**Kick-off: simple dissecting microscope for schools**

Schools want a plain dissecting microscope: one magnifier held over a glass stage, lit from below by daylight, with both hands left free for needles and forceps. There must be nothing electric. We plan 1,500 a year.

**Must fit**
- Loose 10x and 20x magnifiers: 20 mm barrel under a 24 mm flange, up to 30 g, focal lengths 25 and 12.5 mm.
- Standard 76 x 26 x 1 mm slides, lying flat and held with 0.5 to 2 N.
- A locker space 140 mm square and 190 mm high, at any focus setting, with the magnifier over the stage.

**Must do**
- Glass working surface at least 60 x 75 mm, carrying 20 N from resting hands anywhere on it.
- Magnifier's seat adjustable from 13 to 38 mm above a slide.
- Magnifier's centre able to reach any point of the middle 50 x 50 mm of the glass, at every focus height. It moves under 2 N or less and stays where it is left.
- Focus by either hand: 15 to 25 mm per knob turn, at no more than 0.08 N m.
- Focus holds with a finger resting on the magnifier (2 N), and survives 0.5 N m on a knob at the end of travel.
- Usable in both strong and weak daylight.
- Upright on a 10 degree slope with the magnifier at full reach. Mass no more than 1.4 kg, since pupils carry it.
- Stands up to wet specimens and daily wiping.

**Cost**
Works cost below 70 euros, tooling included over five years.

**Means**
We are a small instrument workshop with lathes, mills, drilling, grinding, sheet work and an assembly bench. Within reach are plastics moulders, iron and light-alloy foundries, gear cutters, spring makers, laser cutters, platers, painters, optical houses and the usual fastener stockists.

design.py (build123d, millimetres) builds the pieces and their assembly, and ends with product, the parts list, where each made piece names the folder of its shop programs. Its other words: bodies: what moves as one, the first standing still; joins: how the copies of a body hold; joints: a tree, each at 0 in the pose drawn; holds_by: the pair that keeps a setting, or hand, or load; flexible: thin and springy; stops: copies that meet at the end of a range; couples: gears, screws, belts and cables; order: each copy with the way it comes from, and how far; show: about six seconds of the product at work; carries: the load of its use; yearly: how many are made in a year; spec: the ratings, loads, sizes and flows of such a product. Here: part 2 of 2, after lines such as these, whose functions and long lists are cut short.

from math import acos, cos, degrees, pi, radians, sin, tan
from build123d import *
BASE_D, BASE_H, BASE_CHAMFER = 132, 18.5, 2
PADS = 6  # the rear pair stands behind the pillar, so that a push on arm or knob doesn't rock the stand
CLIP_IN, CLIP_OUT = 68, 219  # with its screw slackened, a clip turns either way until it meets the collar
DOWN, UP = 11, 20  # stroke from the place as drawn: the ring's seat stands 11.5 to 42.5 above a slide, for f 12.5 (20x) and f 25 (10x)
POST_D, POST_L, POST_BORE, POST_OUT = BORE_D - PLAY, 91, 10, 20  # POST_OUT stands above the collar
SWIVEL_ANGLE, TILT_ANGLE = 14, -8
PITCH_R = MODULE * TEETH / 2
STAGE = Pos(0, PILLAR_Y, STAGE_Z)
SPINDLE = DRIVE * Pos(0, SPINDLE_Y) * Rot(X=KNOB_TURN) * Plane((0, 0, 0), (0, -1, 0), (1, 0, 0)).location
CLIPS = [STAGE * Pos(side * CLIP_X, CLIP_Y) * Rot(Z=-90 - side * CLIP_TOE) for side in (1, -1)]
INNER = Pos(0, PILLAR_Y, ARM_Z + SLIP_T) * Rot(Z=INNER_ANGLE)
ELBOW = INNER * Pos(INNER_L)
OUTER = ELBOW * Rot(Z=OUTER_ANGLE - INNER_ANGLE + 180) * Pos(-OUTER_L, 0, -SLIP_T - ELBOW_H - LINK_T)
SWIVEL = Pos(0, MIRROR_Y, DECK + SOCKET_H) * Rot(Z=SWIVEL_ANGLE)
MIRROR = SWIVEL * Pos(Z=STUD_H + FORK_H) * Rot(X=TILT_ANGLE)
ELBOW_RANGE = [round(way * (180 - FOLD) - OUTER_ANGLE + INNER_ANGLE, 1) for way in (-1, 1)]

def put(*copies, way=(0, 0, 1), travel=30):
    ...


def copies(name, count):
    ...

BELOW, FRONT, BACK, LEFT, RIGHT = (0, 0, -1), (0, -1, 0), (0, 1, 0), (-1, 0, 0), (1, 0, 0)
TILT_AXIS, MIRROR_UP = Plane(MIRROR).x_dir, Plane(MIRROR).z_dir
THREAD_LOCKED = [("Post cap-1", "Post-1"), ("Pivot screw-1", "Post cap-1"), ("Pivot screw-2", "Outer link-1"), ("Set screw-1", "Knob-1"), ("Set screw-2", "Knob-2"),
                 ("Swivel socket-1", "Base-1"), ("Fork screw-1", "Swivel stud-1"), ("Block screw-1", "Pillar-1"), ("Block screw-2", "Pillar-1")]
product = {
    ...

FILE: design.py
    "bodies": {
        "stand": ["Base-1"],
        "right clip": ["Stage clip-1"],
        "left clip": ["Stage clip-2"],
        "spindle": ["Pinion spindle-1", *copies("Knob", 2), *copies("Set screw", 2)],
        "post": ["Post-1", "Post cap-1", "Pivot screw-1", "Pivot washer-1", "Pivot washer-2"],
        "inner link": ["Inner link-1", "Cap disc-1", "Elbow disc-1", *copies("Sink disc", 2)],
        "outer link": ["Outer link-1", "Elbow spacer-1", "Pivot screw-2", "Pivot washer-3", "Pivot washer-4"],
        "fork": ["Swivel stud-1", "Fork-1", "Fork screw-1", "Swivel spring-1", "Swivel shim-1", "E-clip-1"],
        "mirror": ["Mirror rim-1", *copies("Trunnion", 2), "Plane mirror-1", "Concave mirror-1"],
    },
    "joins": [
        *[[male, female, "glue"] for male, female in THREAD_LOCKED],  # thread lock
        *[[pin, "Mirror rim-1", "press"] for pin in copies("Trunnion", 2)],
        *[[pin, piece, "press"] for pin in copies("Pillar pin", 2) for piece in ("Base-1", "Pillar-1")],
        *[[glass, "Mirror rim-1", "glue"] for glass in ("Plane mirror-1", "Concave mirror-1")],  # elastic mirror cement
        *[[pad, "Base-1", "glue"] for pad in copies("Pad", PADS)],
    ],
    "joints": [
        # the sprung block presses the greased journals into the pillar's seats; both halves rub
        {"name": "knobs", "type": "hinge", "on": "stand", "moves": "spindle", "at": list(SPINDLE.position), "axis": list(LEFT),
         "range": [degrees(-DOWN / PITCH_R), degrees(UP / PITCH_R)], "holds_by": ["Pinion spindle-1", "Bearing block-1"]},
        {"name": "focus", "type": "slide", "on": "stand", "moves": "post", "at": list(STAGE.position), "axis": [0, 0, 1], "range": [-DOWN, UP]},
        # through its discs, the inner link rubs on the cap and the elbow spacer as well as on the washers
        {"name": "swing", "type": "hinge", "on": "post", "moves": "inner link", "at": list(INNER.position), "axis": [0, 0, 1], "holds_by": ["Pivot washer-1", "Sink disc-1"]},
        {"name": "elbow", "type": "hinge", "on": "inner link", "moves": "outer link", "at": list(ELBOW.position), "axis": [0, 0, 1],
         "range": ELBOW_RANGE, "holds_by": ["Pivot washer-3", "Sink disc-2"]},
        # the stud's shoulder rubs on the socket as well as the spring's end
        {"name": "swivel", "type": "hinge", "on": "stand", "moves": "fork", "at": list(SWIVEL.position), "axis": [0, 0, 1], "holds_by": ["Swivel spring-1", "Swivel socket-1"]},
        {"name": "tilt", "type": "hinge", "on": "fork", "moves": "mirror", "at": list(MIRROR.position), "axis": list(TILT_AXIS), "holds_by": ["Fork-1", "Trunnion-1"]},
        # a finger lifts the clip's tip over a slide, the glass's edge or the other clip; only the turning is listed
        *[{"name": name, "type": "hinge", "on": "stand", "moves": name, "at": list(at.position), "axis": [0, 0, way], "range": [-CLIP_IN, CLIP_OUT],
           "holds_by": [f"Clip screw-{i}", f"Stage clip-{i}"]} for name, at, way, i in (("right clip", CLIPS[0], 1, 1), ("left clip", CLIPS[1], -1, 2))],
    ],
    "couples": [{"follows": "focus", "drive": "knobs", "ratio": radians(PITCH_R), "between": ["Post-1", "Pinion spindle-1"]}],
    "stops": [
        *[{"joint": "focus", "at": at, "between": ["Post-1", "Stop screw-1"]} for at in (-DOWN, UP)],
        *[{"joint": "elbow", "at": at, "between": ["Outer link-1", "Post cap-1"]} for at in ELBOW_RANGE],
    ],
    "order": [
        put("Base-1"), put(*copies("Pad", PADS), way=BELOW), put(*copies("Pillar pin", 2)), put("Pillar-1"),
        put("Lock washer-1", way=BELOW), put("Pillar screw-1", way=BELOW),
        put("Stage frame-1"), put("Collar-1"), put(*copies("Collar screw", 3)),
        {"group": "post", "steps": [put("Post-1"), put("Post cap-1")]}, put("@post", travel=POST_L),  # post, rack and pivots are greased
        {"group": "stop", "steps": [put("Stop screw-1"), put("Locknut-1", way=BACK)]}, put("@stop", way=FRONT),
        put("Pinion spindle-1", way=BACK), put("Bearing block-1", way=BACK), put(*copies("Drag spring", 2), way=BACK), put(*copies("Block screw", 2), way=BACK),
        put("Knob-1", way=RIGHT), put("Knob-2", way=LEFT), put(*copies("Set screw", 2), way=Plane(SPINDLE).x_dir, travel=15),
        put("Stage glass-1", way=(0, -1, 8)),  # slanted, past the post cap and inside the ledges
        put("Side strip-1", way=RIGHT), put("Side strip-2", way=LEFT),
        put("Side screw-1", "Side screw-2", way=RIGHT), put("Side screw-3", "Side screw-4", way=LEFT),
        put(*copies("Clip spacer", 2)), put(*copies("Stage clip", 2)), put(*copies("Clip screw", 2)),
        {"group": "arm", "steps": [put("Outer link-1"), put("Elbow spacer-1"), put("Elbow disc-1"), put("Inner link-1"), put("Sink disc-2"), put("Pivot washer-3"), put("Pivot washer-4"), put("Pivot screw-2")]},
        put("Cap disc-1"), put("@arm"), put("Sink disc-1"), put("Pivot washer-1"), put("Pivot washer-2"), put("Pivot screw-1"),
        put("Swivel socket-1"),
        {"group": "fork", "steps": [put("Swivel stud-1"), put("Fork-1"), put("Fork screw-1")]}, put("@fork"),
        put("Swivel spring-1", way=BELOW), put("Swivel shim-1", way=BELOW), put("E-clip-1", way=-TILT_AXIS, travel=8),
        {"group": "mirror", "steps": [
            put("Mirror rim-1"), put("Trunnion-1", way=TILT_AXIS), put("Trunnion-2", way=-TILT_AXIS),
            put("Plane mirror-1", way=MIRROR_UP), put("Concave mirror-1", way=-MIRROR_UP)]},
        put("@mirror", travel=15),  # the fork is spread by hand and springs back over the trunnions
    ],
    "show": [
        {"move": {"tilt": 50, "swivel": -SWIVEL_ANGLE}, "seconds": 1.2},
        {"move": {"knobs": 300}, "seconds": 1.3},
        {"move": {"swing": -20, "elbow": 38}, "seconds": 1.3},
        {"move": {"knobs": -150}, "seconds": 1.7},
        {"move": {"knobs": -100}, "seconds": 0.5},
    ],
    "carries": [{"on": ["Stage glass-1"], "newtons": 20}],
    "spec": {
        "size": [BASE_D, None, None], "grams": 1350,
        "work": [{"drive": "knobs", "by": "finger", "out": "focus", "travel": UP + DOWN, "newtons": 2}],
        "loads": [{"on": "Outer link-1", "newtons": 2, "way": list(BELOW), "at": list(OUTER.position)}, {"joint": "knobs", "newton_metres": 0.5}],
    },
}
